Vocational colleges and public repair workshops need to cut flat steel, stainless and aluminium sheet in short runs. Sending this work out costs them weeks, and their trainees never see it done. They want an open fiber laser cutting machine for single sheets. It will stand in a screened, access-controlled laser room.

The colleges buy together by framework tender, about 200 machines a year, and compare offers by an acceptance test on site. Wear parts must therefore be catalogue items that more than one maker supplies. This is a middle-priced product: cost matters, but not at the expense of the test.

Two people load the sheet by hand from a lift table at the front. The machine works one shift a day in hot metal dust and spatter, and is bolted to a concrete floor. Laser source (up to 3 kW), chiller and extractor are bought separately. They connect by a QBH fiber plug, 6 mm water hoses and a 200 mm exhaust hose. The fiber may not bend tighter than 150 mm at rest or 200 mm where it moves.

| Need | Target or limit |
|---|---|
| Sheet, cut over its whole area in one setting | 3000 x 1500 mm |
| Heaviest sheet | steel, 20 mm thick, 7000 N |
| Rapid travel, both level directions | at least 70 m/min |
| Acceleration, both level directions | at least 0.7 g |
| Repeatability | within 0.05 mm |
| Upright travel of the cutting head | at least 100 mm |
| Loading height | 650 to 850 mm |
| Room taken, doors shut | 5.3 x 3.3 m, 2.2 m high |
| Mass, for a 3 t forklift | at most 3000 kg |
| Supply, without the separate units | 400 V three-phase, 6 kW |
| Down-draught at the cut, from 2500 m³/h | at least 0.5 m/s |
| Scrap removal | from one long side, in a 2 m aisle |

**Design reasoning**

**What has to move**

A full sheet weighs 3 x 1.5 x 0.02 x 7850 = 706 kg. Moving it at 0.7 g takes about 4900 N before any table is counted, and the bed would need some 6 m of length. The room allows 5.3 m. So the sheet lies still and a gantry carries the head over it.

I estimate 165 kg for the gantry, 45 kg for the carriage and 7 kg for the Z slide with its head. That is 217 kg along the bed (Y) and 52 kg across it (X). The travels are 3050 x 1530 x 120 mm, which leaves 25 and 15 mm a side round the sheet.

**Driving 3 m at 70 m/min**

A 32 mm ball screw, 3.4 m between bearings, whirls near 15.1e7 x 28 / 3400² = 370 rpm. With a 20 mm lead it would have to turn at 3500 rpm. Rack and pinion has no such limit. One Y motor would let the far side of a 2.3 m gantry lag, so each side has its own motor, and the control keeps the gantry square.

Pinions of 200 mm a turn behind 5:1 reducers give 2000 / 5 x 0.2 = 80 m/min.

| Axis | Needed at 0.7 g | Continuous force available |
|---|---|---|
| Y | 217 x 6.87 = 1490 N | 2 x 7.2 x 5 x 0.95 / 0.0318 = 2150 N |
| X | 52 x 6.87 = 360 N | 4.8 x 5 x 0.95 / 0.0318 = 720 N |
| Z, upward | 7 x (9.81 + 6.87) = 117 N | 1.27 x 0.9 x 2π / 0.010 = 720 N |

The rotors' inertia comes on top, and the motors' peak of three times these forces covers it. Z uses a 16 x 10 ball screw. The head could drive that screw backwards, so its motor has a brake.

At its 6400 N peak, Y stops the 217 kg from 80 m/min in 217 x 1.333² / (2 x 6400) = 30 mm, or about 37 mm with the rotors. The buffers stand 40 mm past the range, but the limit sensors switch 3 mm past it, so nothing is left for their delay; that distance or the buffers' energy must still be worked out.

**A light beam on a stiff bed**

A 160 x 180 x 6 steel tube with welded seat bars would weigh about 120 kg. The aluminium extrusion weighs about 57 kg and has its rail seats and crossed ribs in the section. At 200 machines it takes some 470 m a year, which justifies a die.

The extrusion's outer walls alone give 16e6 mm⁴ sideways. At 0.7 g the carriage bends the beam 360 x 2050³ / (48 x 69000 x 16e6) = 0.06 mm at mid-span, and the inertia of beam, rails and rack adds about 0.05 mm. To hold a contour within 0.05 mm, the control must therefore keep below 0.7 x 0.05 / 0.11 = 0.3 g, which is still to be set and tried.

The bed's 200 x 150 x 8 side tubes stand on posts at most 810 mm apart. The base tubes below stand on legs up to 1620 mm apart. Over that span the two tubes together have 25e6 mm⁴, and the heavier end of the gantry, about 1400 N, sinks them by at most 1400 x 1620³ / (48 x 210 000 x 25e6) = 0.024 mm. The gantry rides on two 25 mm guide blocks a side, each rated above 20 kN.

Rail and rack lie against the two flanks of one milled rib, so the mesh stays constant along the bed. Seats and rib are milled after welding and stress relief. This needs a gantry mill with about 4.5 m of travel, which I buy in.

**Holding the sheet**

There are 45 toothed slats at 76 mm pitch. They drop into slotted combs and lift out when burnt. An inner comb carries about 0.93 N/mm over 1040 mm. Below its slots it is 49 mm high and 8 mm thick, so the stress is 0.93 x 1040² / 8 / 3200 = 39 MPa, low for S235.

The slat tips stand at 754 mm. Nine ball units, with tops at 760 mm, let the sheet roll in over the front cabinet, and six at 755 mm line the left edge. Over the sheet, with the head raised, the lowest part of the gantry is at 845 mm, so a 20 mm sheet at ball height passes with 65 mm to spare.

**Fume and scrap under one table**

Spread over the whole table, 2500 m³/h gives only 0.12 m/s. I split the space below into six half cells of 0.93 m², each with a damper into a central duct. One open damper gives 0.694 / 0.934 = 0.74 m/s.

A scrap conveyor would add a drive and a chain working in slag. Three drawers on castors do the job, and pull out to the left. The mouths above them lie 210 mm off their cells' middles. Centred, the middle drawer would reach from y = 1910 to 2350 and strike the leg at 2050. The offset costs slope: one hopper wall in each half cell lies at only 36°, and fine slag may need raking.

**Leading a fiber that must not kink**

The fiber takes the outermost lane of all three cable chains, 8 mm inside the outer face. Each loop is 416 mm across, so the fiber bends at 416 / 2 - 8 = 200 mm. That is the limit itself, and it bends tighter once it leaves the outer wall, so the chains need a larger radius. At rest it bends at 150 mm, as allowed. Motor and sensor cables and the head's hoses share the chains. Mains and rear signal leads run in a steel conduit along the right posts.

**Pieces and processes**

At 200 a year, press tools don't pay for the sheet parts.

| Pieces | Material | Process | What it asks of the shape |
|---|---|---|---|
| Frame tubes, legs | S235 | sawn, drilled, welded | square cuts |
| Rail pads | S235 | sawn, milled on the bed | all seats open from above |
| Hoppers, duct, combs, slats | S235 sheet | laser, some bent | flat blanks, open bends |
| Cabinet, cladding, covers | DC01 sheet | laser, bent, powder-coated | long panels split for the brake |
| Beam, risers | 6063-T6 | extruded; sawn and machined | constant section |
| Seats, saddle, Z parts | 6061-T6 | milled | few set-ups |
| Console pivot | S235, phosphor bronze | turned | bearing seats in one chucking |

Rails, racks, reducers, servos, ball screw and head are bought to catalogue sizes, as the tender asks. Slats are cut, and bellows and chains ordered, to this machine's sizes, which falls short of it. The chains must become a catalogue section and radius that bend the fiber no tighter than 200 mm, and their mounts follow. Would the colleges accept slats and bellows to open drawings that any maker can quote for?

**Electrics and stopping**

The front cabinet holds the amplifiers and controls on one galvanised panel. The stop button opens the source's interlock at once and has the axes braked. After 0.3 s the motors lose their torque. The screen and buttons stand on an arm that swings through 110°.

**Building and servicing it**

1. Weld, stress-relieve and mill the bed, then paint it and level it on its anchored floor plates.
2. Fit the Y rails and racks, the cladding and the slats, then the dowelled gantry.
3. Fit the Y drives, the X rails and rack, the saddle and its drive, and set each mesh with its push screw. Fit the Z unit and head.
4. Fit chains, electrics, bellows, covers, console and drawers.

The front of the Z box comes off for the head, and its sides for the X drive. A pump oils racks, guide blocks and ball nut.

**Check against the brief**

| Target | Verdict |
|---|---|
| Sheet area | met: 3050 x 1530 mm for 3000 x 1500 mm |
| 7000 N sheet | not met as drawn, and to be tested: only 39 MPa in the combs, but if the lift table stands too low, three front balls carry it all. That would load a 50 x 50 x 5 tube under them to 2.79e6 / 10 800 = 258 MPa, past yield, so their beam is a 100 x 50 x 6 tube laid flat, at 2.79e6 / 23 500 = 119 MPa. Its balls, its welds and the cabinet's hook and bolts must still be worked out for that load |
| 70 m/min | met: 80 m/min |
| 0.7 g | to be tested; the forces suffice on estimated masses |
| 0.05 mm repeatability | to be tested: at 200 mm a turn it is 5.4 arcmin, so the reducers must be ordered with less backlash |
| Head travel | met: 120 mm, at least 100 mm asked |
| Loading height | met: 754 to 760 mm, within 650 to 850 mm |
| Room | met: 4.75 x 2.96 m with the console at its widest, 1.92 m high, within 5.3 x 3.3 x 2.2 m |
| Mass | 2300 kg estimated; to be weighed |
| 6 kW | to be tested: motors 4.4 kW and 24 V supplies 0.48 kW leave 1.1 kW for losses |
| Down-draught | to be tested: 0.74 m/s calculated, but air also enters at the scrap mouths and, under the slats, from the other half cells, which must be worked out, and two open dampers would halve it, so the control may open only the one under the cut |
| Scrap aisle | met, but tight: drawers reach 1.63 m past the covers, of 2 m, so the last of the pull is done from beside them |
| Connections | met: QBH plug, 6 mm water hoses, 200 mm exhaust spigot |
| Fiber bend | met at rest: 150 mm; not met where it moves: 200 mm holds only at the chains' outer wall, so they need a larger radius |
| Catalogue wear parts | not met: the chains must become catalogue items, and slats and bellows await the colleges' answer |
| Dust and spatter | to be tested: bellows cover rails and racks, but their life isn't shown |
| Middle price | not shown; to be worked out from quotes |

Three more weak spots remain. Behind the front balls the sheet slides on the slats; at a friction of 0.3 the heaviest needs 7000 x 0.3 = 2100 N, too much for two people. Balls between the slats must lift it for loading, with stops at the rear and sides, and sink before the cut; at a drag of about 0.03 it then takes 7000 x 0.03 = 210 N. Their drive and their shelter from beam and slag are still to be worked out, and add cost. The gantry clears the bare slats by only 91 mm, so a part that tips up higher can be struck. Tabs must hold such parts, and the head needs a mount that gives way and stops the axes. And with no enclosure, safety from stray light depends on the room. Its door switch must therefore join the stop circuit, with reset and start outside that door, where the whole room is in view, so that nobody is inside when beam or gantry starts. For setting up, the console may only creep the axes while a button is held, with the beam locked off. The amplifiers can safely take the torque away but not watch the speed, so the wiring and a safe way to hold that creep are still to be worked out.

I haven't drawn these changes into the model that follows. The front balls with the fixings of their beam, the chains, the lifting balls, the door switch, the buffers' distance, the reducers' backlash, the head's mount and the colleges' answer on slats and bellows hold up its release.

design.py (build123d, millimetres) builds the pieces and their assembly, and ends with product, the parts list, where each made piece names the folder of its shop programs. Its other words: bodies: what moves as one, the first standing still; joins: how the copies of a body hold; joints: a tree, each at 0 in the pose drawn; after: joints that move first; holds_by: the pair that keeps a setting, or hand, or load; loose: taken away before the rest moves; stops: copies that meet at the end of a range; couples: gears, screws, belts and cables; cables: drawn only; order: each copy with the way it comes from, and how far; show: about six seconds of the product at work; slings: cloth or cord fast to two bodies; carries: the load of its use; yearly: how many are made in a year; spec: the ratings, loads, sizes and flows of such a product; drives: what moves each axis; tools: tool points with their payload; unit: two parts of one bought reducer or screw. Part 1 of 6:

FILE: design.py
"""Open fiber laser cutter for sheet of 3000 x 1500: x across the bed, y along it from the cabinet's face, z up."""
from functools import cache
from math import asin, ceil, cos, degrees, hypot, pi, radians, sin, sqrt, tan

from build123d import *


X, Y, Z = Vector(1, 0, 0), Vector(0, 1, 0), Vector(0, 0, 1)
SIDES = (1, -1)  # right, left
CLEAR = {3: 3.4, 4: 4.5, 5: 5.5, 6: 6.6, 8: 9}  # ISO 273, medium
SINK = {4: (8, 4.5), 5: (10, 5.5), 6: (11, 6.5), 8: (15, 9)}  # counterbores for ISO 4762: across, deep
CLINCH = {4: 5.4, 5: 6.4, 6: 8.7}  # holes for self-clinching nuts, where sheet is thinner than its screw
PITCH = {3: 0.5, 4: 0.7, 5: 0.8, 6: 1, 8: 1.25}
DOWEL, DOWEL_TIGHT, DOWEL_SLIP, DOWEL_DEEP = (5, 20), 4.99, 5.02, 12  # ISO 2338, half in each piece; its reamed holes
LEAD_IN = 0.5
THIN, SKIN, STOUT = 1.5, 2, 3  # sheet

# ---- Bed: from the floor under the middle of the cabinet's face
HALF, LENGTH, DECK, UNDER = 1100, 4650, 730, 170
FRAME_FRONT, FRAME_REAR, FRAME_TOP = 370, 4640, 625
FRAME_LENGTH, FRAME_MID = FRAME_REAR - FRAME_FRONT, (FRAME_FRONT + FRAME_REAR) / 2
SIDE_TUBE, BASE_TUBE, POST_TUBE = (200, 150, 8), (200, 100, 6), (120, 120, 6)  # wide, high, wall
CROSS_TUBE, TIE_TUBE, EDGE_TUBE, FRONT_TUBE = (100, 150, 6), (100, 100, 6), (60, 100, 5), (60, 100, 6)
FRAME_X = HALF - SKIN
SIDE_X, INNER_X = FRAME_X - SIDE_TUBE[0] / 2, FRAME_X - SIDE_TUBE[0]
BASE_TOP, SIDE_UNDER = UNDER + BASE_TUBE[1], FRAME_TOP - SIDE_TUBE[1]
BASE_Z, SIDE_Z, BAY_Z = (UNDER + BASE_TOP) / 2, (SIDE_UNDER + FRAME_TOP) / 2, (BASE_TOP + SIDE_UNDER) / 2
EDGE_X, EDGE_TOP = 890, FRAME_TOP + EDGE_TUBE[1]
TABLE_X = EDGE_X - EDGE_TUBE[0] / 2
CELL = 1140
CROSS_Y = [FRAME_FRONT + CROSS_TUBE[0] / 2 + k * CELL for k in range(4)] + [FRAME_REAR - CROSS_TUBE[0] / 2]
CELL_Y, CELL_CLEAR = [y + CELL / 2 for y in CROSS_Y[:3]], CELL - CROSS_TUBE[0]
FOOT_Y = (440, 2050, 3670, 4335)
POST_Y = (*FOOT_Y, 1245, 2860)
FLOOR_PLATE, FOOT_PLATE, FOOT_Z = (200, 150, 25), (190, 140, 20), 45
LEG_TUBE, JACK_X, JACK_LONG, ANCHOR, ANCHOR_HOLE = (100, 100, 6), 79, 60, (30, 50), 14
HOLD_DOWNS, HOLD_DOWN_HOLE, THICK_WASHER = [(s * JACK_X, -s * 45) for s in SIDES], 18, (13, 30, 6)  # washer to DIN 7349
END_BOLT_X, TOP_BOLT_X, END_GAP = (-880, 170, 880), (-820, -280, 280, 820), 8

# ---- Table, hoppers and fume duct
SLAT, SLAT_TIP, SLATS, TOOTH = (1700, 80, 3), 754, 15, (34, 22)  # long, high, thick; slats to a cell; pitch, depth
SLAT_PITCH = CELL / SLATS
COMB, COMB_X, SLOT_PLAY = (CELL - 20, 84, 8), (-800, -270, 270, 800), 0.8
HOPPER_TOP, HOPPER_KNEE, HOPPER_MOUTH, SIDE_RUN, LONG_RUN, SHORT_RUN, MITRE_GAP = 605, 560, 165, 418, 550, 130, 9
MOUTH_WAY = (1, 1, -1)  # along y, from a cell's middle to its mouth, so that each trolley passes between the legs
DUCT_X, RIDGE, EAVE, SPIGOT, HOSE_X = 130, 115, 42, (200, 3, 70), 139
PORT, PORT_SHIFT, PORT_Z, DAMPER_RAM = (360, 120), 110, 362, (270, 17)  # 2500 m3/h pass a port at 16 m/s, and its half cell at 0.7 m/s
SHIELD, SHIELD_X = (510, CROSS_TUBE[0] + 8, 22), (-535, 0, 535)
DAMPER_HOLES = [(u * (PORT[0] / 2 + 15), v * 50) for u in SIDES for v in SIDES]
TROLLEY, TROLLEY_FRONT, TROLLEY_PULL, CASTOR_HIGH, CASTOR_INSET = (1620, 440, 85), 130, 1700, 70, 60
HANDLE, HANDLE_Z, GUIDE, GUIDE_X, GUIDE_PLAY = (200, 12, 50), 85, (30, 3), (-1080, 930), 3  # hole pitch, bar, reach; angle and its ends
REAR_DECK_Y, DECK_FOOT, DECK_SCREW_X = (3875, 4546), 35, (-650, -200, 200, 650)
DECK_SCREW_Y = REAR_DECK_Y[0] - 24
DECK_PLATE, DECK_PLATE_AT, DECK_PLATE_HOLES = (100, 70, 6), (520, 3920), (-30, 30)
BALL_PITCH, BALL_HOLES, DECK_BALL_Y, STRIP_BALL_Y = 450, (-28, 28), 190, 398
DECK_BALL_X, STRIP_BALL_X = [BALL_PITCH * (k - 2) for k in range(5)], [BALL_PITCH * (k - 1.5) for k in range(4)]
EDGE_BALL_Y = [450 + 757 * k for k in range(6)]
BALL_STRIP, BALL_STRIP_Y = (1730, 64, DECK - EDGE_TOP), FRAME_FRONT - 4
BALL_BEAM = (100, 50, 6)

# ---- Cabinet, cladding, chain tray and rear cover
CABINET_DEEP, CABINET_EDGE, CABINET_LIP = FRAME_FRONT - END_GAP - STOUT, 20, 35
CABINET_FLOOR_SCREWS = [(x, CABINET_DEEP - 22) for x in (-1000, -330, 330, 1000)]
DOOR_X, DOOR_Z, DOOR_GAP, DOOR_LIP, HINGE_INSET = 945, (220, 675), 2, 20, 6
DOOR_MID, LOCK_X = sum(DOOR_Z) / 2, 58
MULLION, DOOR_REBATE, LOCK_HOLE, CAM_PLAY = (60, 5), 14, (16.4, 14.4), 0.6
DOOR_FRAME, DOORWAY, DOOR_RIB_X = (1920, 515), (1810, 415), DOOR_X - 25
GASKET, GASKET_BITE = (16, 8), 3  # wide, thick; how far the doors' lips press in
STAY_AT, HATCH_STAY_Y, STAY_CORD, STAY_EYE = (700, 520), (40, 240), 3, (12, 1.5)
SWITCH_AT, SWITCH_HOLES = (103, 569), [(u, v) for u in (-40, 40) for v in (-37, 37)]
VENT_AT, VENT, VENT_HOLES = (120, 356), (174, 148), [(u, v) for u in (-79, 79) for v in (-66, 66)]
REAR_COVER_Y, REAR_EDGE = 4550, 15
CLADDING_JOINT, CLADDING_LIP, CLADDING_SCREW_X = 2460, 38, 1074  # two lengths a side, for the brake
CLADDING_Y = [FRAME_MID + 530 * (k - 3.5) for k in range(8)]
TRAY_X, TRAY_Z, TRAY_Y, LID_Y, TRAY_BRACKET = 1228, (265, 367), (517, 2400, 4280), 2830, (60, 115, 68, 6)
LID_SCREW_Y, LID_SCREW_Z = (2900, 3550, 4200), TRAY_Z[1] - 16
TRAY_PORT_Y, TRAY_PORT_Z = (2860, 3330), (275, 335)

# ---- Guides and drives, from the face that carries the rail
RAIL, RAIL_PITCH, BLOCK, BLOCK_HOLES = (23, 22), 60, (48, 84, 40), 35  # HGR25 and HGH25CA
SMALL_RAIL, SMALL_BLOCK, SMALL_BLOCK_HOLES = (15, 15), (34, 61, 28), 26  # HGR15 and HGH15CA
RACK, RACK_PITCH, RACK_LINE, RACK_HOLE = (22, 24), 125, 68, 55  # 24 x 24, from its back to its pitch line; distances from the rail
RIB, RIB_HIGH = (RAIL[0] / 2, RACK_LINE - RACK[0]), 3  # the datum between rail and rack: each is pushed against one of its flanks
MODULE, PINION_TURN, REDUCTION, BALL_LEAD = 2, 200, 5, 10  # helical, 30 teeth; mm a turn
PINION_R = PINION_TURN / (2 * pi)
PINION_TOP, PINION_RECESS, END_WASHER = 46, (30.5, 11), (9, 28, 3)
DRIVE_LINE, OILER_LINE, SENSOR_LINE, STOP_LINE = RACK_LINE + PINION_R, RACK_LINE + 20, 35, sum(RIB) / 2
PLATE_Z = (BLOCK[2], BLOCK[2] + 20)
DRIVE_PLATE, DRIVE_SLOTS, DRIVE_OPENING, MESH_TRAVEL = (110, 170, 12), [(u, v) for u in (-38, 38) for v in (-74, 74)], 96, 4
REDUCER_Z, REDUCER_PILOT, REDUCER_CIRCLE = PLATE_Z[1] + DRIVE_PLATE[2], 68, 80  # frame size 90
MOTOR_Z, MOTOR_FLANGE, MOTOR_PILOT, MOTOR_CIRCLE, MOTOR_SHAFT = REDUCER_Z + 125, 130, 110, 145, 22
Y_MOTOR_LONG, X_MOTOR_LONG, POWER_PLUG, ENCODER_PLUG, PLUG_OUT = 168, 148, 85, 125, 88
PUSH_BLOCK, PUSH_OUT, PUSH_HOLES = (16, 54, 20), DRIVE_PLATE[0] / 2 + 11, (-18, 18)
OVERRUN, CRUSH = 40, 12  # from the end of the range to the buffer, and how far that gives; a stop from 80 m/min takes 37 in Y and 32 in X
BUFFER, BUFFER_Z, STOP, STOP_HOLES = (30, 30), 21, (30, 55, 36), (22, 40)
STRIKER, STRIKER_HOLES = (30, 16, 27), (-8, 8)
SENSOR_GAP, SENSOR_LONG, SENSOR_HOLE = 2, 65, 12.5  # the sensors reach 4, and their nuts set the gap
DOG, DOG_HOLES, DOG_SINK = (12, 56, 8), (-17, 17), 3.2  # a key to DIN 6885 E
SENSOR_TIP, DOG_OUT = RIB_HIGH + DOG[2] + SENSOR_GAP, DOG[1] / 2 + 3  # a dog is sensed from 3 past the range until the buffer is pressed
DISTRIBUTOR, DISTRIBUTOR_HOLES, OUTLETS, OUTLET_HIGH = (76, 16, 12), (-32, 32), (-20, -10, 0, 10, 20), 6
OIL_HOLE, NIPPLE_Z, SMALL_NIPPLE_Z = 13, 30, 21.5  # where the oil tubes pass a plate, and meet a guide block's end
END_FRAME, LUG = 3, 22

# ---- Y axis
Y_RANGE, PAD, PAD_X, RIB_Y, Y_RAIL_X = (-240, 2810), (110, 20), 998, (420, 4590), 970
PAD_Y = (FRAME_FRONT + 2, 2540, FRAME_REAR - 2)
PAD_TOP = FRAME_TOP + PAD[1]
GANTRY_Y = 1170
GANTRY = Pos(0, GANTRY_Y, PAD_TOP)  # the gantry's datum: its front rail seat, at the height of the Y rail seats
Y_BLOCKS, Y_DRIVE, Y_OILER, Y_SENSOR = (-25, 300), 270, -20, -20
Y_RAIL_LONG, Y_RACK_LONG, Y_RACK_MID = 3600, 3500, 2580
Y_RAIL_MID = GANTRY_Y + (sum(Y_BLOCKS) + sum(Y_RANGE)) / 2
Y_BELLOWS_X, Y_BELLOWS_Z, Y_BELLOWS_ENDS, Y_LUG_HOLES, Y_PLEAT = (925, HALF - 3), (632, 724), (396, 4614), (-36, 36), 24
Y_BELLOWS_MID = sum(Y_BELLOWS_X) / 2
CHAIN, CHAIN_WALL, CHAIN_PAD, CHAIN_TAB, CHAIN_HOLES = (100, 75), 1.5, (40, 2.5), 36, (-30, 30)
FIBER_STILL, FIBER_MOVING, FIBER_INSET, FIBER_LANE = 150, 200, 8, 42  # the fiber's least radii; its place in a chain, from the outer wall and from the middle
CHAIN_LOOP = 2 * (FIBER_MOVING + FIBER_INSET)
Y_CHAIN_X, Y_CHAIN_FIXED, Y_CHAIN_END = 1162, 2300, -20
Y_CHAIN_NOSE = 506
Y_CHAIN_FLOOR = TRAY_Z[0] + SKIN
Y_CHAIN_TOP = Y_CHAIN_FLOOR + CHAIN_LOOP

# ---- Gantry, from its datum
SEAT_X, SEAT_Y, RISER, RISER_AT = (925, 1150), (-84, 380), (180, 140, 10), (1025, 80)
TIE_BOLTS, TIE_SINK, FLOOR_LAND = [(RISER_AT[0] + u, RISER_AT[1] + v) for u in (-68, 0, 68) for v in (-50, 50)], 6, (40, 24)
RISER_DOWELS = [(0, s * (RISER[1] - RISER[2]) / 2) for s in SIDES]
SEAT_DISTRIBUTOR, SEAT_OIL_HOLE = (940, 203), (Y_RAIL_X, 215)
BEAM_HALF, BEAM_DEEP, BEAM_UNDER, BEAM_TOP, BEAM_LAND = 1173, 160, 210, 385, 2
BEAM_WALLS, BEAM_RIB, BEAM_SEAT, TOP_SEAT_Y, FRONT_SEAT = (8, 5, 7, 8), 5, 20, (10, 100), 40  # front, rear, floor, roof
TOP_RAIL_Y, FRONT_RAIL_Z, X_RAIL_LONG, X_RACK_LONG, SEAT_TAP = 27, 247, 1860, 1875, 16
BEAM_CAP, PILLAR, PILLAR_AT = 8, 45, [(y, z) for y in (30, 130) for z in (255, 345)]
X_BELLOWS_Y, X_BELLOWS_Z, X_BELLOWS_END, X_PLEAT = (-45, 163), (201, 443), 1148, 18
BEAM_LUG_HOLES, SADDLE_LUG_HOLES = (47, 65), (-20, 25)
SHELF_X, SHELF_TOP, SHELF_REAR, SHELF_LIP = (-1100, 1000), 410, 330, 14
SHELF_SLOPE = 36  # from its flange up to its floor, clear of the X pinion's teeth
SHELF_SLOT, CABLE_DROP = (-35, 125, 222, 320), 45  # the cables run under the shelf and come up to the chain
SHELF_SCREW_X, SHELF_SCREW_Z = [-850 + 400 * k for k in range(5)], 345
X_CHAIN_Y, X_CHAIN_FIXED, X_CHAIN_NOSE, X_CHAIN_END = 273, -85, -1110, FIBER_LANE - FIBER_STILL
TRUNKING, TRUNKING_X, TRUNKING_Z, TRUNKING_SCREW_X = (50, 30, 1), (-890, 790), 240, [-850 + 400 * k for k in range(5)]  # high, deep, wall
COVER_X, COVER_Y, COVER_Z, COVER_EDGE = (890, 1228), (-90, 440), (-50, 490), 20
COVER_HEM, COVER_STEP, CAP_DEEP, HOOD = DECK - PAD_TOP, (-160, 35), 50, (920, 165, 402)
HATCH_Y, HATCH_Z, HATCH_LOCK_Y = (33, 324), (12, 212), 58
HATCH_STOP = (30, 20)
HANGER_Y, HANGER_X, HANGER_SCREW_Y, HANGER_COVER_SCREWS = (-60, 186), 1136, (-45, -15, 174), [(-35, -15), (160, -15)]
PUMP_AT, PUMP_HOLES, GANTRY_BOX_AT, BOX_HOLES = (1198, 126), (-48, 48), (880, 280), (-42, 42)

# ---- Carriage, from its datum
CARRIAGE_X, X_TRAVEL, X_MID = -700, 1530, -55  # the travel lies to the left, where no cover stands in the Z box's way
CARRIAGE = GANTRY * Pos(CARRIAGE_X, 0, BEAM_TOP)  # under the carriage's middle, on the beam's top front edge
X_ENDS = (X_MID - X_TRAVEL / 2, X_MID + X_TRAVEL / 2)
X_RANGE = tuple(x - CARRIAGE_X for x in X_ENDS)
BOX_X, BOX_Y, BOX_Z, BOX_EDGE, BOX_SEAM, BOX_STEP = 120, (-324, 435), (-185, 490), 25, -270, (209, 108)
WINDOW, WINDOW_Z, COLLAR, COLLAR_HIGH = (100, 210), -42, (120, 80, 3), 48
COVER_LUG, BOX_LUG_Z, ROOF_SCREW_Y, BACK_SCREW_Z = (40, 20, 5), (-140, 440), (-210, 330), 150
BOX_SCREWS = [(-52, -150), (-52, 10), (188, 50)]
SADDLE_X, SADDLE_Y, SADDLE_UNDER, SADDLE_REAR = BOX_X - THIN, (-60, -BLOCK[2]), -175, 207
X_BLOCKS, X_SENSORS, X_OILER, SADDLE_JOINT_X = (-58, 58), (-91, 91), 98, (-85, -30, 30, 85)
SADDLE_DOWEL_X, SADDLE_DISTRIBUTOR, SADDLE_OIL_Y = (-58, 58), (52, -22), (TOP_RAIL_Y, -NIPPLE_Z)
POST_X, POST_SCREW_X, CARRIAGE_BOX_AT = (-115, -40), (-100, -55), (-90, 190)  # the X chain's post

# ---- Z unit and head, from the carriage's datum
Z_STROKE, Z_OVERRUN, NOZZLE_DIP = 120, 4, 5  # between the switches; from each switch to its buffer; below the slats' tips
Z_RANGE = (-Z_STROKE - Z_OVERRUN, Z_OVERRUN)
Z_BASE_X, Z_BASE_Z, Z_LAND, Z_CHANNEL = 65, (-170, 170), -88, (29, -71)
Z_BASE_SCREWS, Z_END_SCREW_X, Z_END_SCREW_Y = [(x, z) for x in (-18, 18) for z in (-140, 10)], (-45, 45), -72
Z_BASE_DOWEL_Z, Z_END_DOWELS, NUT_DOWELS = (-160, 28), [(s * 34, -66) for s in SIDES], [(s * 20, 15) for s in SIDES]
Z_RAIL_X, Z_RAIL_LONG, Z_RAIL_MID, Z_BLOCKS, Z_SHOULDER, SLIDE_DISTRIBUTOR_Z = 45, 300, -17, (-2.5, 96), 2.5, 90
Z_SWITCH_X, Z_SWITCH_Z, VANE_WIDE, VANE_SCREW_Z = -82, (75, 160), 24, (96, 139)
SLIDE_BACK = Z_LAND - SMALL_BLOCK[2]
SLIDE_FACE, SLIDE_X, SLIDE_Z = SLIDE_BACK - 16, 70, (-75, 163)
SCREW_Y, NUT_SEAT, NUT_TOP, NUT_D, NUT_CIRCLE = -95, (52, 42, 55), 50, 28, 38  # SFU1610
NUT_SCREWS = [(x, z) for x in (-20, 20) for z in (5, 25)]
FOOT_THICK, HEAD_THICK, MOUNT_HIGH = 15, 24, 66
LOWER_BEARING, UPPER_BEARING = (10, 26, 8), (12, 28, 8)  # 6000 and 7001
SHIM, BEARING_FLOAT, BEARING_PRESS, MOUNT_SPIGOT = 0.5, 1, 0.01, (UPPER_BEARING[1] - 0.03, 3)
Z_STOP_SLEEVE = (28, 36, NUT_TOP - NUT_SEAT[2] + Z_RANGE[0] - Z_BASE_Z[0])
COUPLING_Z, KEY_HOLE, KEY_HOLE_AT = 17, 11, [(11, 23), (11, 46)]
MOUNT_Z = Z_BASE_Z[1] + HEAD_THICK
Z_MOTOR_Z, Z_MOTOR_FLANGE, Z_MOTOR_PILOT, Z_MOTOR_CIRCLE, Z_MOTOR_SHAFT = MOUNT_Z + MOUNT_HIGH, 60, 50, 70, 14
HEAD_AXIS, HEAD_HOLES = 75.5, [(x, z) for x in (-50, 50) for z in (111, 189)]
NOZZLE = Vector(0, SLIDE_FACE - HEAD_AXIS, SLAT_TIP - NOZZLE_DIP + Z_STROKE - PAD_TOP - BEAM_TOP)
FORK_SCREWS, FORK_TOP = [(x, z) for x in (-55, 55) for z in (130, 148)], 486
Z_CHAIN, Z_CHAIN_TOP, Z_CHAIN_END, Z_CHAIN_FIXED_Z = (100, 42), 885, 470, 500
Z_CHAIN_SCREW_Z = (Z_CHAIN_END - CHAIN_TAB / 2, Z_CHAIN_FIXED_Z)

# ---- Console, from the floor under its pivot
PIVOT = Pos(1195, 385, 0)
SWING, PIVOT_D, JOURNAL, BUSH, PIVOT_BORE = (-65, 45), 105, 56, (62, 20, 72, 2), 34  # bush: outside, long, flange, thick
JOURNAL_PLAY, END_PLAY, BUSH_PRESS = 0.16, 0.3, 0.09  # pressed in, the bushes close to a play of about 0.08
HUB_Z, HOUSING_Z, HOUSING_FLOOR, HOUSING_MOUTH, HUB_ROOM = (101, 206), (208, 313), 268, 95, (80, 190)
RETAINER, RETAINER_BORE, RETAINER_CIRCLE, FINGER, STOP_CIRCLE = 5, 30, 45, (10, 45), 41.5
MOUNT_X, MOUNT_Y, MOUNT_Z_SPAN, MOUNT_THICK = FRAME_X - PIVOT.position.X, (-15, 107), (175, 320), 12
MOUNT_BOLTS, WEB_Z, WEB, LEAD_Z = [(-2, 195), (45, 195), (93, 195), (70, 245), (93, 245)], (224, 268), 8, 296
ARM_REACH, ARM_TOP, ELBOW_TOP, ELBOW_R, ARM_POST = 273, 189, 275, 70, (80, 60, 3)
ELBOW_X = (ARM_REACH - ARM_POST[0] / 2 - STOUT, ARM_REACH + ARM_POST[0] / 2 + STOUT)
ELBOW_SCREWS = [(y, z) for y in (-18, 18) for z in (200, 248)]
DESK, DESK_AT = (410, 184, 8), (153, -53, 744)
NECK, NECK_LEAN, NECK_Y = (160, 50, 3), 10, -4
CONSOLE_BASE = (30, 94, 6)  # from, to, thick
CONSOLE, CONSOLE_FOOT, LEAN, CONSOLE_EDGE, SCREEN = (336, 540, 100), (-57, 853), 28, 8, (272, 480)  # wide, long, deep on the level
CONSOLE_THICK = CONSOLE[2] * cos(radians(LEAN))
FACE = Pos(ARM_REACH, *CONSOLE_FOOT) * Rot(-LEAN, 0, 0)  # z runs up the console's face, y into it
BUTTON_DEEP, BUTTON_UP, STOP_BUTTON_UP = 48, [108 + 51 * k for k in range(4)], 320
BACK_LUG_UP, VESA = (80, 500), [(x, CONSOLE[1] / 2 + z) for x in (-50, 50) for z in (-50, 50)]  # VESA 100

# ---- Electrics: middles (x, z) on the mounting panel or inside the rear cover
EAR, DUCT_Z, DUCT, DUCT_SLOT = 4, 440, (1840, 60, 60), 20
CASES = {"Computer": (220, 160, 80), "Motion controller": (200, 140, 60), "Height controller": (140, 120, 55), "Servo drive": (85, 160, 180),
         "Z servo drive": (65, 160, 150), "Braking resistor": (40, 160, 60), "Line filter": (80, 160, 110), "Gas valve": (50, 90, 60),
         "Proportional valve": (56, 110, 56), "Filter regulator": (56, 150, 60), "Valve island": (140, 80, 55)}
ON_PANEL = {"Computer": [(-720, 570)], "Motion controller": [(-440, 560)], "Height controller": [(-200, 550)], "Servo drive": [(260, 570), (380, 570), (500, 570)],
            "Z servo drive": [(620, 570)], "Braking resistor": [(-20, 570), (40, 570), (100, 570)], "Line filter": [(780, 570)]}
ON_REAR = {"Gas valve": [(480, BAY_Z), (380, BAY_Z)], "Proportional valve": [(260, BAY_Z)], "Valve island": [(-320, BAY_Z)]}
REGULATOR_AT = (-760, BAY_Z)  # outside the rear cover, where it is read, set and drained
DIN_Z, DIN_LONG, DIN_X, DIN_HOLES = 310, 560, (-320, 560), (-265, 0, 265)  # EN 60715, 35 x 7.5
CLIPPED = {"Power supply": ((60, 125, 115), (-520, -440)), "Safety relay": ((45, 100, 115), (-250,)), "Terminal row": ((150, 60, 48), (-140, 400)),
           "Contactor": ((55, 85, 95), (640,)), "Branch breaker": ((54, 85, 72), (520, 580)), "Main breaker": ((76, 110, 80), (760,))}
BOARD, BOARD_AT, BOARD_STAND = (180, 110, 1.6), (-780, 315), 10
BOARD_HOLES = [(u * (BOARD[0] / 2 - 5), v * (BOARD[1] / 2 - 5)) for u in (-1, 0, 1) for v in SIDES]
DUCT_HOLES, PANEL_NOTCH, SEAL_THICK, SEAL_LAP = (-880, -300, 300, 880), (1010, 275, 475), 6, 10
CONDUIT, CONDUIT_Z, CONDUIT_Y = (40, 100, 2), 350, (CABINET_DEEP + STOUT + 1, 4400)
BAY_LANE = SIDE_X - POST_TUBE[0] / 2 - CONDUIT[0] / 2
FRAME_EARTH_X, DOOR_EARTH, END_EARTH_Y, END_EARTH_Z, EARTH_STUD, TRIM = 300, (870, 300), (180, 60), 230, 16, 1.5
INLET_X, INLET_HOLES, ENTRY_X, ENTRY_HOLES, AIR_X = 820, [(u, v) for u in (-30, 30) for v in (-30, 30)], 660, [(u, v) for u in (-62, 62) for v in (-20, 20)], -640
ENTRY = {"fiber": (-40, 12, 10), "water in": (-15, 12, 6), "water out": (5, 12, 6), "source": (35, 12, 7), "oxygen": (-30, -12, 8), "nitrogen": (0, -12, 8), "enable": (25, -12, 5),
         "interlock": (42, -12, 6)}


# ================================================================ Features, for use inside BuildPart

def spaced(length, pitch, middle=0):
    """As many places as fit the length, centred."""
    count = round(length / pitch)
    return [middle + pitch * (k - (count - 1) / 2) for k in range(count)]


def square(pitch, u=0, v=0):
    return [(u + a * pitch / 2, v + b * pitch / 2) for a in SIDES for b in SIDES]


def on_circle(d, u=0, v=0):
    """Four places on a bolt circle, at 45 degrees."""
    return square(d / sqrt(2), u, v)


def block(x0, x1, y0, y1, z0, z1, mode=Mode.ADD):
    with Locations(((x0 + x1) / 2, (y0 + y1) / 2, (z0 + z1) / 2)):
        Box(abs(x1 - x0), abs(y1 - y0), abs(z1 - z0), mode=mode)


def rods(points, way, d, length, mode=Mode.ADD):
    with Locations(*[Plane(p, z_dir=way) for p in points]):
        Cylinder(d / 2, length, align=(Align.CENTER, Align.CENTER, Align.MIN), mode=mode)


def holes(points, way, d, depth):
    rods(points, way, d, depth, Mode.SUBTRACT)


def counterbored(points, way, thread, depth, sink=None):
    holes(points, way, CLEAR[thread], depth)
    holes(points, way, SINK[thread][0], sink or SINK[thread][1])


def seat(point, way, d, depth):
    """A bore with its lead-in."""
    holes([point], way, d, depth)
    with Locations(Plane(point, z_dir=way)):
        Cone(d / 2 + LEAD_IN, d / 2, LEAD_IN, align=(Align.CENTER, Align.CENTER, Align.MIN), mode=Mode.SUBTRACT)


def outline(corners):
    """A sketch through the corners; a third number rounds that corner."""
    with BuildSketch(mode=Mode.PRIVATE) as sketch:
        Polygon(*[c[:2] for c in corners], align=None)
        for u, v, r in (c for c in corners if len(c) == 3):
            fillet(sketch.vertices().sort_by_distance((u, v, 0))[0], r)
    return sketch.sketch


def rectangle(u0, u1, v0, v1, r=None):
    return [(u, v, r) if r else (u, v) for u, v in ((u0, v0), (u1, v0), (u1, v1), (u0, v1))]


def centred(u, v, w, h, r=None):
    return rectangle(u - w / 2, u + w / 2, v - h / 2, v + h / 2, r)


def octagon(w, h, cut, v=0):
    return [(a * (w / 2 - p), v + b * (h / 2 - q)) for a, b in ((1, 1), (-1, 1), (-1, -1), (1, -1)) for p, q in ((0, cut), (cut, 0))[::a * b]]


def across(axis, at):
    """The sketch plane square to an axis: (y, z) across x, (x, z) across y, (x, y) across z."""
    return {"x": Plane.YZ.offset(at), "y": Plane.XZ.offset(-at), "z": Plane.XY.offset(at)}[axis]


def prism(axis, start, end, corners, mode=Mode.ADD):
    extrude(across(axis, start) * outline(corners), end - start, dir={"x": X, "y": Y, "z": Z}[axis], mode=mode)


def cutout(axis, start, end, corners):
    prism(axis, start, end, corners, Mode.SUBTRACT)


def oval(plane, long, wide, depth, angle=0, mode=Mode.ADD):
    with BuildSketch(plane, mode=Mode.PRIVATE) as sketch:
        SlotOverall(long, wide, rotation=angle)
    extrude(sketch.sketch, depth, mode=mode)


def hexagon(flats, z0, z1, mode=Mode.ADD):
    prism("z", z0, z1, [(flats / sqrt(3) * cos(k * pi / 3), flats / sqrt(3) * sin(k * pi / 3)) for k in range(6)], mode)


def turned(profile):
    """A revolve about z of (radius, z) corners."""
    revolve(Plane.XZ * outline(profile), Axis.Z)


def bent(axis, start, end, line, t):
    """Bent sheet: one face runs through the line, the metal lies to its left. The inner radius is t, or a corner's third number."""
    points = [Vector(c[:2]) for c in line]
    normals = [Z.cross(b - a).normalized() for a, b in zip(points, points[1:])]
    near, far = [line[0]], [tuple(points[0] + normals[0] * t)[:2]]
    for corner, point, a, b in zip(line[1:], points[1:], normals, normals[1:]):
        r, left = corner[2] if len(corner) == 3 else t, a.cross(b).Z > 0
        near.append((*corner[:2], r + t * left))
        far.append((*tuple(point + (a + b) * (t / (1 + a.dot(b))))[:2], r + t * (not left)))
    prism(axis, start, end, [*near, line[-1], tuple(points[-1] + normals[-1] * t)[:2], *far[::-1]])


def pan(w, h, deep, t):
    """A tray on z = 0 with four walls, relieved at its corners."""
    for axis, wide, long in (("y", w, h), ("x", h, w)):
        bent(axis, -long / 2 + 2.5 * t, long / 2 - 2.5 * t, [(-wide / 2, deep), (-wide / 2, 0), (wide / 2, 0), (wide / 2, deep)], t)


def box_tube(axis, size, length):
    """Rectangular tube (EN 10219) about the origin."""
    w, h, wall = size
    prism(axis, -length / 2, length / 2, centred(0, 0, w, h, 2 * wall))
    cutout(axis, -length / 2, length / 2, centred(0, 0, w - 2 * wall, h - 2 * wall, wall))


def flat(axis, start, end, corners, drilled=(), d=0):
    """A whole piece: one flat outline with one size of hole."""
    with BuildPart() as plate:
        prism(axis, start, end, corners)
        if drilled:
            holes([across(axis, start).from_local_coords(p) for p in drilled], {"x": X, "y": Y, "z": Z}[axis], d, end - start)
    return plate.part


def lock_hole(plane, t):
    """A cam lock's hole, with two flats against turning."""
    with BuildSketch(plane, mode=Mode.PRIVATE) as sketch:
        Circle(LOCK_HOLE[0] / 2)
        Rectangle(2 * LOCK_HOLE[0], LOCK_HOLE[1], mode=Mode.INTERSECT)
    extrude(sketch.sketch, t, mode=Mode.SUBTRACT)


def mirrored(part, plane=Plane.YZ):
    with BuildPart() as other:
        mirror(part, about=plane)
    return other.part


# ================================================================ Bed frame

def make_side_tube():
    with BuildPart() as tube:
        box_tube("y", SIDE_TUBE, FRAME_LENGTH)
        holes([(CLADDING_SCREW_X - SIDE_X, y - FRAME_MID, SIDE_TUBE[1] / 2) for y in CLADDING_Y], -Z, 6, SIDE_TUBE[2])
    return tube.part


def make_left_base_tube(bolts=()):
    with BuildPart() as tube:
        box_tube("y", BASE_TUBE, FRAME_LENGTH)
        holes([(BASE_TUBE[0] / 2, y - FRAME_MID, z - BASE_Z) for y, z in [*((y, BASE_Z) for y in CLADDING_Y), *bolts]], -X, 6, BASE_TUBE[2])
    return tube.part


def make_right_base_tube():
    return make_left_base_tube([(PIVOT.position.Y + y, z) for y, z in MOUNT_BOLTS])


def make_post(length=SIDE_UNDER - BASE_TOP, size=POST_TUBE):
    with BuildPart() as tube:
        box_tube("z", size, length)
        holes([(-size[0] / 2, 0, 0)], X, 7, size[2])  # vent for welding
    return tube.part


def make_leg():
    return make_post(UNDER - FOOT_Z - FOOT_PLATE[2], LEG_TUBE)


def make_foot_plate():
    """Two screws level it, and two draw it down on them; their wide holes let the bed stand 3 off its floor plates."""
    with BuildPart() as plate:
        prism("z", 0, FOOT_PLATE[2], centred(0, 0, *FOOT_PLATE[:2], 10))
        holes([(s * JACK_X, 0, 0) for s in SIDES], Z, 16, FOOT_PLATE[2])
        holes([(x, y, 0) for x, y in HOLD_DOWNS], Z, HOLD_DOWN_HOLE, FOOT_PLATE[2])
    return plate.part


def make_floor_plate():
    """Set out by a template, and held by two M12 anchors before the bed is lowered on it."""
    thick = FLOOR_PLATE[2]
    with BuildPart() as plate:
        prism("z", 0, thick, centred(0, 0, *FLOOR_PLATE[:2], 4))
        holes([(s * ANCHOR[0], s * ANCHOR[1], 0) for s in SIDES], Z, ANCHOR_HOLE, thick)
        holes([(x, y, 0) for x, y in HOLD_DOWNS], Z, 12, thick)
    return plate.part


def make_conduit():
    """Along the right posts, it carries the mains cable and the leads to the rear"""
    with BuildPart() as tube:
        box_tube("y", CONDUIT, CONDUIT_Y[1] - CONDUIT_Y[0])
    return tube.part


def cross_member(size, bolted=0, deck_screws=None):
    """bolted: the way along y of the face that carries the cabinet or the rear cover."""
    with BuildPart() as tube:
        box_tube("x", size, 2 * INNER_X)
        if bolted:
            holes([(x, bolted * size[0] / 2, 0) for x in END_BOLT_X], -Y * bolted, 6, size[2])
        if deck_screws is not None:
            holes([(x, deck_screws, size[1] / 2) for x in DECK_SCREW_X], -Z, 6, size[2])
    return tube.part


def make_cross_tube():
    return cross_member(CROSS_TUBE)


def make_front_cross_tube():
    return cross_member(CROSS_TUBE, -1)


def make_deck_cross_tube():
    return cross_member(CROSS_TUBE, 0, DECK_SCREW_Y - CROSS_Y[3])


def make_rear_cross_tube():
    return cross_member(CROSS_TUBE, 1)


def make_tie_tube():
    return cross_member(TIE_TUBE)


def make_end_tie_tube():
    return cross_member(TIE_TUBE, -1)


def make_right_edge_tube(balls=()):
    with BuildPart() as tube:
        box_tube("y", EDGE_TUBE, FRAME_LENGTH)
        if balls:
            holes([(0, y + h - FRAME_MID, EDGE_TUBE[1] / 2) for y in balls for h in BALL_HOLES], -Z, 5, EDGE_TUBE[2])
    return tube.part


def make_left_edge_tube():
    return make_right_edge_tube(EDGE_BALL_Y)


def make_front_edge_tube():
    with BuildPart() as tube:
        box_tube("x", FRONT_TUBE, 2 * TABLE_X)
        holes([(x, -FRONT_TUBE[0] / 2, 0) for x in TOP_BOLT_X], Y, 6, FRONT_TUBE[2])
        holes([(x + h, STRIP_BALL_Y - FRAME_FRONT - FRONT_TUBE[0] / 2, FRONT_TUBE[1] / 2) for x in STRIP_BALL_X for h in BALL_HOLES], -Z, 5, FRONT_TUBE[2])
    return tube.part


def make_ball_strip():
    return flat("z", 0, BALL_STRIP[2], rectangle(-BALL_STRIP[0] / 2, BALL_STRIP[0] / 2, 0, BALL_STRIP[1]),
                [(x + h, STRIP_BALL_Y - BALL_STRIP_Y) for x in STRIP_BALL_X for h in BALL_HOLES], CLEAR[5])


Y_STOP_FACES = [(GANTRY_Y + y + edge + e * (OVERRUN + BUFFER[1]), e) for y, edge, e in zip(Y_RANGE, SEAT_Y, (-1, 1))]
Y_LUG_Y = (Y_BELLOWS_ENDS[0] - LUG / 2, Y_BELLOWS_ENDS[1] + LUG / 2)
Y_DOG_Y = [GANTRY_Y + Y_SENSOR + y + s * DOG_OUT for y, s in zip(Y_RANGE, (-1, 1))]


def make_rail_pad(start=PAD_Y[0], end=PAD_Y[1]):
    """A right one, from its seats. These and the datum rib between them are milled in one holding, on the welded and stress-relieved bed."""
    wide, thick = PAD
    with BuildPart() as pad:
        block(-wide / 2, wide / 2, start, end, -thick, 0)
        block(*(Y_RAIL_X + x - PAD_X for x in RIB), max(start, RIB_Y[0]), min(end, RIB_Y[1]), 0, RIB_HIGH)
        for spots, d, z in (([(Y_RAIL_X, y) for y in spaced(Y_RAIL_LONG, RAIL_PITCH, Y_RAIL_MID)], 6, 0),
                            ([(Y_RAIL_X + RACK_HOLE, y) for y in spaced(Y_RACK_LONG, RACK_PITCH, Y_RACK_MID)], 6, 0),
                            ([(Y_BELLOWS_MID + h, y) for y in Y_LUG_Y for h in Y_LUG_HOLES], 5, 0),
                            ([(Y_RAIL_X + SENSOR_LINE, y + h) for y in Y_DOG_Y for h in DOG_HOLES], 4, RIB_HIGH),
                            ([(Y_RAIL_X + STOP_LINE, y + e * h) for y, e in Y_STOP_FACES for h in STOP_HOLES], 8, RIB_HIGH)):
            holes([(x - PAD_X, y, z) for x, y in spots if start < y < end], -Z, d, z + thick)
    return pad.part


def make_rail_pad_mirrored():
    return mirrored(make_rail_pad())


def make_rear_rail_pad():
    return make_rail_pad(*PAD_Y[1:])


def make_rear_rail_pad_mirrored():
    return mirrored(make_rear_rail_pad())


# ================================================================ Table, hoppers and fume duct

def make_slat():
    """Its teeth lie a quarter pitch off the middle, so that every other slat, turned round, staggers them."""
    (long, high, thick), (pitch, deep) = SLAT, TOOTH
    tips = spaced(long - pitch, pitch, pitch / 4)
    teeth = [c for x in tips for c in ((x - pitch / 2 + 1.5, high - deep), (x - 1, high), (x + 1, high), (x + pitch / 2 - 1.5, high - deep))]
    return flat("y", -thick / 2, thick / 2, [(long / 2, high - deep), (long / 2, 0), (-long / 2, 0), (-long / 2, high - deep), *teeth])


def make_comb():
    (long, high, thick), half, floor = COMB, (SLAT[2] + SLOT_PLAY) / 2, SLAT_TIP - SLAT[1] - FRAME_TOP
    slots = [c for y in spaced(CELL, SLAT_PITCH) for c in ((y - half - 2, high), (y - half, high - 4), (y - half, floor), (y + half, floor), (y + half, high - 4), (y + half + 2, high))]
    return flat("x", -thick / 2, thick / 2, [(long / 2, high), (long / 2, 0), (-long / 2, 0), (-long / 2, high), *slots])


def make_burn_shield():
    """Lies over a cross tube and takes the beam that passes the sheet; it lifts out when burnt."""
    long, wide, high = SHIELD
    with BuildPart() as shield:
        bent("x", -long / 2, long / 2, [(wide / 2, STOUT - high), (wide / 2, STOUT), (-wide / 2, STOUT), (-wide / 2, STOUT - high)], STOUT)
    return shield.part


def hopper_wall(run, start, end, mitres):
    """Its flange lies on x = 0 and it slopes toward +x. mitres: (y of the end, way along y, how far the lower corner is cut back)."""
    drop = HOPPER_KNEE - HOPPER_MOUTH
    slope, down = hypot(run, drop), Vector(run, 0, -drop).normalized()
    with BuildPart() as wall:
        bent("y", start, end, [(0, HOPPER_TOP - HOPPER_KNEE), (0, 0), (run, -drop)], STOUT)
        for y, way, back in mitres:
            corner = outline([(6, y), (slope, y - way * back), (slope + 5, y - way * back), (slope + 5, y + way * 5), (6, y + way * 5)])
            extrude(Plane((0, 0, 0), x_dir=down, z_dir=down.cross(Y)) * corner, 10, both=True, mode=Mode.SUBTRACT)
    return wall.part


def make_hopper_side():
    half = CELL_CLEAR / 2 - MITRE_GAP
    return hopper_wall(SIDE_RUN, -half, half, [(half, 1, LONG_RUN), (-half, -1, SHORT_RUN)])


def make_hopper_side_mirrored():
    return mirrored(make_hopper_side(), Plane.XZ)


def make_hopper_end(run=SHORT_RUN):
    outer = INNER_X - MITRE_GAP
    return hopper_wall(run, DUCT_X + EAVE + 2 * STOUT, outer, [(outer, 1, SIDE_RUN)])


def make_hopper_end_mirrored():
    return mirrored(make_hopper_end(), Plane.XZ)


def make_long_hopper_end():
    return make_hopper_end(LONG_RUN)


def make_long_hopper_end_mirrored():
    return mirrored(make_long_hopper_end(), Plane.XZ)


DUCT_HIGH, TAIL_LONG = SIDE_UNDER - BASE_TOP, FRAME_REAR - CROSS_Y[3]


def make_duct_tail(length=TAIL_LONG, ports=False):
    with BuildPart() as duct:
        bent("y", -length / 2, length / 2, [(-DUCT_X, DUCT_HIGH), (-DUCT_X, 0), (DUCT_X, 0), (DUCT_X, DUCT_HIGH)], STOUT)
        if ports:
            cutout("x", -DUCT_X, DUCT_X, centred(PORT_SHIFT, PORT_Z - BASE_TOP, *PORT, 2))
            holes([(-DUCT_X, PORT_SHIFT + u, PORT_Z - BASE_TOP + v) for u, v in DAMPER_HOLES], X, CLINCH[5], 2 * DUCT_X)
    return duct.part


def make_duct():
    return make_duct_tail(CELL, True)


def make_duct_ridge():
    """Roofs the duct; its eaves shed the slag clear of the dampers and their hoses."""
    edge, drop = DUCT_X + EAVE, EAVE * RIDGE / DUCT_X
    with BuildPart() as ridge:
        bent("y", -CELL_CLEAR / 2, CELL_CLEAR / 2, [(-edge, -drop), (0, RIDGE), (edge, -drop)], STOUT)
    return ridge.part


def make_duct_lid():
    return flat("z", 0, STOUT, centred(0, 0, 2 * DUCT_X, CROSS_Y[4] - CROSS_Y[3] - CROSS_TUBE[0] - 2))


def make_duct_cap():
    return flat("y", 0, STOUT, centred(0, 0, 2 * DUCT_X, DUCT_HIGH))


def make_spigot_plate():
    return flat("y", 0, STOUT, centred(0, 0, 2 * DUCT_X + 10, DUCT_HIGH + 35, 5), [(0, 0)], SPIGOT[0] - 10)


def make_spigot():
    """For exhaust hose of 200."""
    with BuildPart() as spigot:
        rods([(0, 0, 0)], Y, SPIGOT[0], SPIGOT[2])
        holes([(0, 0, 0)], Y, SPIGOT[0] - 2 * SPIGOT[1], SPIGOT[2])
    return spigot.part


CASTOR_AT = [(a * (TROLLEY[0] / 2 - CASTOR_INSET), b * (TROLLEY[1] / 2 - CASTOR_INSET)) for a in SIDES for b in SIDES]


def make_scrap_trolley():
    """A drawer on castors that pulls out to the left. Its tall front meets the cladding when it stands under its hopper."""
    long, wide, high = TROLLEY
    with BuildPart() as trolley:
        bent("y", 2.5 * SKIN - wide / 2, wide / 2 - 2.5 * SKIN, [(-long / 2, TROLLEY_FRONT), (-long / 2, 0), (long / 2, 0), (long / 2, high)], SKIN)
        bent("x", 2.5 * SKIN - long / 2, long / 2 - 2.5 * SKIN, [(-wide / 2, high), (-wide / 2, 0), (wide / 2, 0), (wide / 2, high)], SKIN)
        holes([(x, y, 0) for x, y in CASTOR_AT], Z, CLEAR[8], SKIN)
        holes([(-long / 2, s * HANDLE[0] / 2, HANDLE_Z) for s in SIDES], X, CLEAR[6], SKIN)
    return trolley.part


def make_trolley_guide():
    """An angle under the base tubes; one on each side keeps a trolley under its hopper's mouth."""
    (leg, wall), half = GUIDE, (GUIDE_X[1] - GUIDE_X[0]) / 2
    return flat("x", -half, half, [(0, 0), (leg, 0), (leg, wall), (wall, wall), (wall, leg), (0, leg)])


def make_rear_deck():
    """Screwed down at its front only, it lifts off for the valves inside the rear cover."""
    (front, rear), high = REAR_DECK_Y, EDGE_TUBE[1]
    with BuildPart() as deck:
        top = high - STOUT
        bent("x", 2 - TABLE_X, TABLE_X - 2, [(-DECK_FOOT, 0), (STOUT, 0), (STOUT, top), (rear - front - STOUT, top), (rear - front - STOUT, 0), (rear - front + DECK_FOOT, 0)], STOUT)
        holes([(x, DECK_SCREW_Y - front, 0) for x in DECK_SCREW_X], Z, CLEAR[6], STOUT)
        holes([(s * DECK_PLATE_AT[0] + h, DECK_PLATE_AT[1] - front, high) for s in SIDES for h in DECK_PLATE_HOLES], -Z, CLINCH[5], STOUT)
    return deck.part


def make_deck_plate():
    """Two bright plates lie on the rear deck, below the sheet."""
    return flat("z", 0, DECK_PLATE[2], centred(0, 0, *DECK_PLATE[:2], 5), [(h, 0) for h in DECK_PLATE_HOLES], CLEAR[5])


# ================================================================ Cabinet, cladding, chain tray and rear cover

def make_cabinet():
    """Its top hooks over the mounting panel, and its floor is screwed to the panel's foot."""
    inner, hook = HALF - STOUT, CABINET_DEEP + 2 * STOUT
    with BuildPart() as cabinet:
        bent("x", -inner, inner, [(hook, DECK - CABINET_LIP), (hook, DECK), (0, DECK, CABINET_EDGE - STOUT), (0, UNDER), (CABINET_DEEP - STOUT - 1, UNDER)], STOUT)
        cutout("y", 0, STOUT, rectangle(-DOOR_X - DOOR_GAP, DOOR_X + DOOR_GAP, DOOR_Z[0] - DOOR_GAP, DOOR_Z[1] + DOOR_GAP, 2))
        holes([(x + h, DECK_BALL_Y, DECK) for x in DECK_BALL_X for h in BALL_HOLES], -Z, CLEAR[5], STOUT)
        holes([(x, y, UNDER) for x, y in CABINET_FLOOR_SCREWS], Z, CLINCH[6], STOUT)
    return cabinet.part


def make_ball_beam():
    """Under the cabinet's top, it carries the sheet that rolls in."""
    with BuildPart() as tube:
        box_tube("x", BALL_BEAM, 2 * (HALF - STOUT))
        holes([(x + h, 0, BALL_BEAM[1] / 2) for x in DECK_BALL_X for h in BALL_HOLES], -Z, 5, BALL_BEAM[2])
    return tube.part


def make_left_cabinet_end(switch=False):
    """The left one has the air outlet"""
    with BuildPart() as end:
        prism("x", 0, STOUT, [(0, UNDER, 2 * STOUT), (FRAME_FRONT, UNDER), (FRAME_FRONT, DECK), (0, DECK, CABINET_EDGE)])
        for (y, z), opening, screws in [(VENT_AT, 122, VENT_HOLES), (SWITCH_AT, 62, SWITCH_HOLES)][:1 + switch]:
            cutout("x", 0, STOUT, centred(y, z, opening, opening, 2))
            holes([(0, y + u, z + v) for u, v in screws], X, CLINCH[4], STOUT)
    return end.part


def make_right_cabinet_end():
    return make_left_cabinet_end(True)


GASKET_Y = DOOR_LIP - GASKET_BITE + GASKET[1]
GASKET_LINE = (2 * DOOR_RIB_X - SKIN, DOOR_Z[1] - DOOR_Z[0] - SKIN)  # along the middle of the doors' lips and ribs


def make_mullion():
    half = (GASKET_LINE[1] - GASKET[0]) / 2
    return flat("y", 0, MULLION[1], rectangle(-MULLION[0] / 2, MULLION[0] / 2, DOOR_MID - half, DOOR_MID + half))


def make_door_frame():
    """Welded behind the doorway, round the hinges; it carries the gasket."""
    with BuildPart() as frame:
        pan(*DOOR_FRAME, GASKET_Y + SKIN - STOUT, SKIN)
        cutout("z", 0, SKIN, centred(0, 0, *DOORWAY, 10))
    return frame.part


def make_door_rib():
    """Closes the ring of lips on a door's hinge side."""
    half = (DOOR_Z[1] - DOOR_Z[0]) / 2 - SKIN
    return flat("x", -SKIN, 0, [(STOUT, -half, SKIN), (DOOR_LIP, -half), (DOOR_LIP, half), (STOUT, half, SKIN)])


def make_right_door(lock=True):
    """From the middle of the doorway. The door with the lock shuts on the other's rebate, so neither opens without the key."""
    half, face, edge = (DOOR_Z[1] - DOOR_Z[0]) / 2, STOUT - SKIN, DOOR_GAP
    rebate = [] if lock else [(-DOOR_REBATE, DOOR_LIP - SKIN)]
    with BuildPart() as door:
        bent("x", edge + 2.5 * SKIN, DOOR_RIB_X, [(DOOR_LIP, half), (face, half), (face, -half), (DOOR_LIP, -half)], SKIN)
        bent("z", 2.5 * SKIN - half, half - 2.5 * SKIN, [*rebate, (edge, DOOR_LIP - SKIN), (edge, face), (DOOR_X, face)], SKIN)
        block(DOOR_RIB_X + 3, DOOR_X, face, STOUT, -half, half)
        for s in SIDES:
            block(DOOR_RIB_X, DOOR_RIB_X + 3, face, STOUT, s * (half - 3.5 * SKIN), s * half, Mode.SUBTRACT)  # bend relief
        if lock:
            lock_hole(Plane((LOCK_X, face, 0), x_dir=X, z_dir=Y), SKIN)
    return door.part


def make_left_door():
    return mirrored(make_right_door(False))


def ears(name, x=0, z=0):
    """The two screws of a case, above and below it."""
    return [(x, z + s * (CASES[name][1] / 2 + 8)) for s in SIDES]


PANEL_SCREWS = [*(p for name, spots in ON_PANEL.items() for spot in spots for p in ears(name, *spot))]
DIN_SCREWS, DUCT_SCREWS = [(x + h, DIN_Z) for x in DIN_X for h in DIN_HOLES], [(x, DUCT_Z) for x in DUCT_HOLES]
REAR_SCREWS = [p for name, spots in ON_REAR.items() for spot in spots for p in ears(name, *spot)]
REGULATOR_SCREWS = ears("Filter regulator", *REGULATOR_AT)
BAY_PORT = (BAY_LANE, CONDUIT_Z, CONDUIT[0] - 2 * CONDUIT[2], CONDUIT[1] - 2 * CONDUIT[2])
END_BOLTS = [(x, z) for x in END_BOLT_X for z in (BASE_Z, SIDE_Z)]
PANEL_BOLTS = [*END_BOLTS, *((x, (FRAME_TOP + EDGE_TOP) / 2) for x in TOP_BOLT_X)]
REAR_BOLTS = [(x if z == SIDE_Z else -x, z) for x, z in END_BOLTS]

def make_mounting_panel():
    low, high = UNDER - STOUT, DECK - STOUT
    with BuildPart() as panel:
        bent("x", STOUT + 0.5 - HALF, HALF - STOUT - 0.5, [(-CABINET_LIP, low), (STOUT, low), (STOUT, high), (-CABINET_LIP, high)], STOUT)
        holes([(x, y - CABINET_DEEP, low) for x, y in CABINET_FLOOR_SCREWS], Z, CLEAR[6], STOUT)
        cutout("y", 0, STOUT, rectangle(PANEL_NOTCH[0], HALF + 10, *PANEL_NOTCH[1:], 8))
        cutout("y", 0, STOUT, centred(*BAY_PORT, 4))
        for spots, d in ((PANEL_BOLTS, CLEAR[6]), ([(FRAME_EARTH_X, BASE_Z)], 30), (PANEL_SCREWS + DIN_SCREWS + DUCT_SCREWS, CLINCH[4]), ([(BOARD_AT[0] + u, BOARD_AT[1] + v) for u, v in BOARD_HOLES], 3)):
            holes([(x, 0, z) for x, z in spots], Y, d, STOUT)
    return panel.part


def cladding(start, end, opening=None):
    """A right-hand panel, from the side frame's outer face; opening: (y, z) corners."""
    stations = [y for y in CLADDING_Y if start < y < end]
    with BuildPart() as panel:
        bent("y", start, end, [(SKIN, UNDER), (SKIN, FRAME_TOP + SKIN), (SKIN - CLADDING_LIP, FRAME_TOP + SKIN)], SKIN)
        holes([(CLADDING_SCREW_X - FRAME_X, y, FRAME_TOP) for y in stations], Z, CLEAR[6], SKIN)
        holes([(0, y, BASE_Z) for y in stations], X, CLEAR[6] + 1, SKIN)
        if opening:
            cutout("x", 0, SKIN, opening)
    return panel.part


def make_front_right_cladding():
    return cladding(FRAME_FRONT, CLADDING_JOINT - 0.25, rectangle(0, PIVOT.position.Y + MOUNT_Y[1] + 3, 0, MOUNT_Z_SPAN[1] + 3, 3))


def make_rear_right_cladding():
    return cladding(CLADDING_JOINT + 0.25, REAR_COVER_Y - 0.5, rectangle(*TRAY_PORT_Y, *TRAY_PORT_Z, 10))


def make_front_left_cladding():
    return mirrored(cladding(FRAME_FRONT, CLADDING_JOINT - 0.25))


def make_rear_left_cladding():
    return mirrored(cladding(CLADDING_JOINT + 0.25, REAR_COVER_Y - 0.5))


TRAY_WIDE, TRAY_HIGH = TRAY_X - HALF, TRAY_Z[1] - TRAY_Z[0]
TRAY_LINE = [(0, TRAY_HIGH), (0, 0), (TRAY_WIDE, 0), (TRAY_WIDE, TRAY_HIGH)]


def make_front_tray():
    with BuildPart() as tray:
        bent("y", TRAY_Y[0], TRAY_Y[1] - 0.5, TRAY_LINE, SKIN)
        holes([(Y_CHAIN_X - HALF + h, Y_CHAIN_FIXED - CHAIN_PAD[0] / 2, 0) for h in CHAIN_HOLES], Z, CLEAR[5], SKIN)
    return tray.part


def make_rear_tray():
    with BuildPart() as tray:
        bent("y", TRAY_Y[1], TRAY_Y[2], TRAY_LINE, SKIN)
        cutout("x", 0, SKIN, rectangle(*TRAY_PORT_Y, *(z - TRAY_Z[0] for z in TRAY_PORT_Z), 10))
        holes([(TRAY_WIDE, y, LID_SCREW_Z - TRAY_Z[0]) for y in LID_SCREW_Y], -X, CLEAR[4], SKIN)
    return tray.part


def make_tray_end():
    return flat("y", 0, SKIN, [(0, TRAY_HIGH), (0, 0, 2 * SKIN), (TRAY_WIDE, 0, 2 * SKIN), (TRAY_WIDE, TRAY_HIGH)])


def make_tray_lid():
    inner, outer, lip = SKIN + 0.5, TRAY_WIDE - SKIN, TRAY_HIGH - 25
    with BuildPart() as lid:
        bent("y", LID_Y, TRAY_Y[2] - 1, [(outer, lip), (outer, TRAY_HIGH), (inner, TRAY_HIGH), (inner, lip)], SKIN)
        holes([(outer, y, LID_SCREW_Z - TRAY_Z[0]) for y in LID_SCREW_Y], -X, CLINCH[4], SKIN)
    return lid.part


def make_tray_bracket():
    wide, reach, drop, t = TRAY_BRACKET
    with BuildPart() as bracket:
        bent("y", -wide / 2, wide / 2, [(reach, 0), (0, 0), (0, -drop)], t)
        holes([(0, 0, BASE_Z - TRAY_Z[0])], X, CLEAR[6] + 1, t)
    return bracket.part


def make_rear_cover():
    """From its rear face."""
    with BuildPart() as cover:
        bent("x", -FRAME_X, FRAME_X, [(0, UNDER), (0, DECK, REAR_EDGE - SKIN), (REAR_COVER_Y - LENGTH, DECK)], SKIN)
        cutout("y", -SKIN, 0, centred(ENTRY_X, BAY_Z, 104, 44, 4))
        flanges = [(x + u, BAY_Z + v) for x, spots in ((INLET_X, INLET_HOLES), (ENTRY_X, ENTRY_HOLES)) for u, v in spots]
        for spots, d in ((REAR_BOLTS, CLEAR[6]), (REAR_SCREWS + REGULATOR_SCREWS, CLEAR[4]), (flanges, CLINCH[4]), ([(0, BAY_Z)], SPIGOT[0] + 6), ([(INLET_X, BAY_Z)], 56), ([(AIR_X, BAY_Z)], 14.4)):
            holes([(x, 0, z) for x, z in spots], -Y, d, SKIN)
    return cover.part


def make_rear_cover_end():
    return flat("x", 0, SKIN, [(REAR_COVER_Y - LENGTH, UNDER), (0, UNDER), (0, DECK, REAR_EDGE), (REAR_COVER_Y - LENGTH, DECK)])


def make_interface_board():
    """Relays for the Z brake, the gas valves, the oil pump and the laser's enable, and inputs for six limit switches"""
    return flat("z", 0, BOARD[2], centred(0, 0, *BOARD[:2]), BOARD_HOLES, 3.2)


# ================================================================ Gantry

def beam_section():
    """Crossed ribs, and thick seats for the two rails, the rack and the tie bolts."""
    front, rear, floor, roof = BEAM_WALLS
    y0, y1, z0, z1 = BEAM_LAND, BEAM_DEEP, BEAM_UNDER, BEAM_TOP - BEAM_LAND
    seats = [rectangle(*TOP_SEAT_Y, BEAM_TOP - BEAM_SEAT, BEAM_TOP), centred(BEAM_SEAT / 2, FRONT_RAIL_Z, BEAM_SEAT, FRONT_SEAT),
             rectangle(y0, FLOOR_LAND[0], z0, z0 + FLOOR_LAND[1]), rectangle(y1 - FLOOR_LAND[0], y1, z0, z0 + FLOOR_LAND[1])]
    ribs = [[(y0 + 2, a - BEAM_RIB * 0.7), (y1 - 2, b - BEAM_RIB * 0.7), (y1 - 2, b + BEAM_RIB * 0.7), (y0 + 2, a + BEAM_RIB * 0.7)] for a, b in ((z0 + 5, z1 - 5), (z1 - 5, z0 + 5))]
    with BuildSketch(mode=Mode.PRIVATE) as section:
        add(outline(rectangle(y0, y1, z0, z1)))
        add(outline(rectangle(y0 + front, y1 - rear, z0 + floor, z1 - roof)), mode=Mode.SUBTRACT)
        for corners in [*seats, *ribs, rectangle(y0, BEAM_SEAT, z0, FRONT_RAIL_Z), rectangle(y0, TOP_SEAT_Y[1], BEAM_TOP - BEAM_SEAT, z1)]:
            add(outline(corners))
    return section.sketch


X_DOG_X = [end + x + s * DOG_OUT for end, x, s in zip(X_ENDS, X_SENSORS, (-1, 1))]
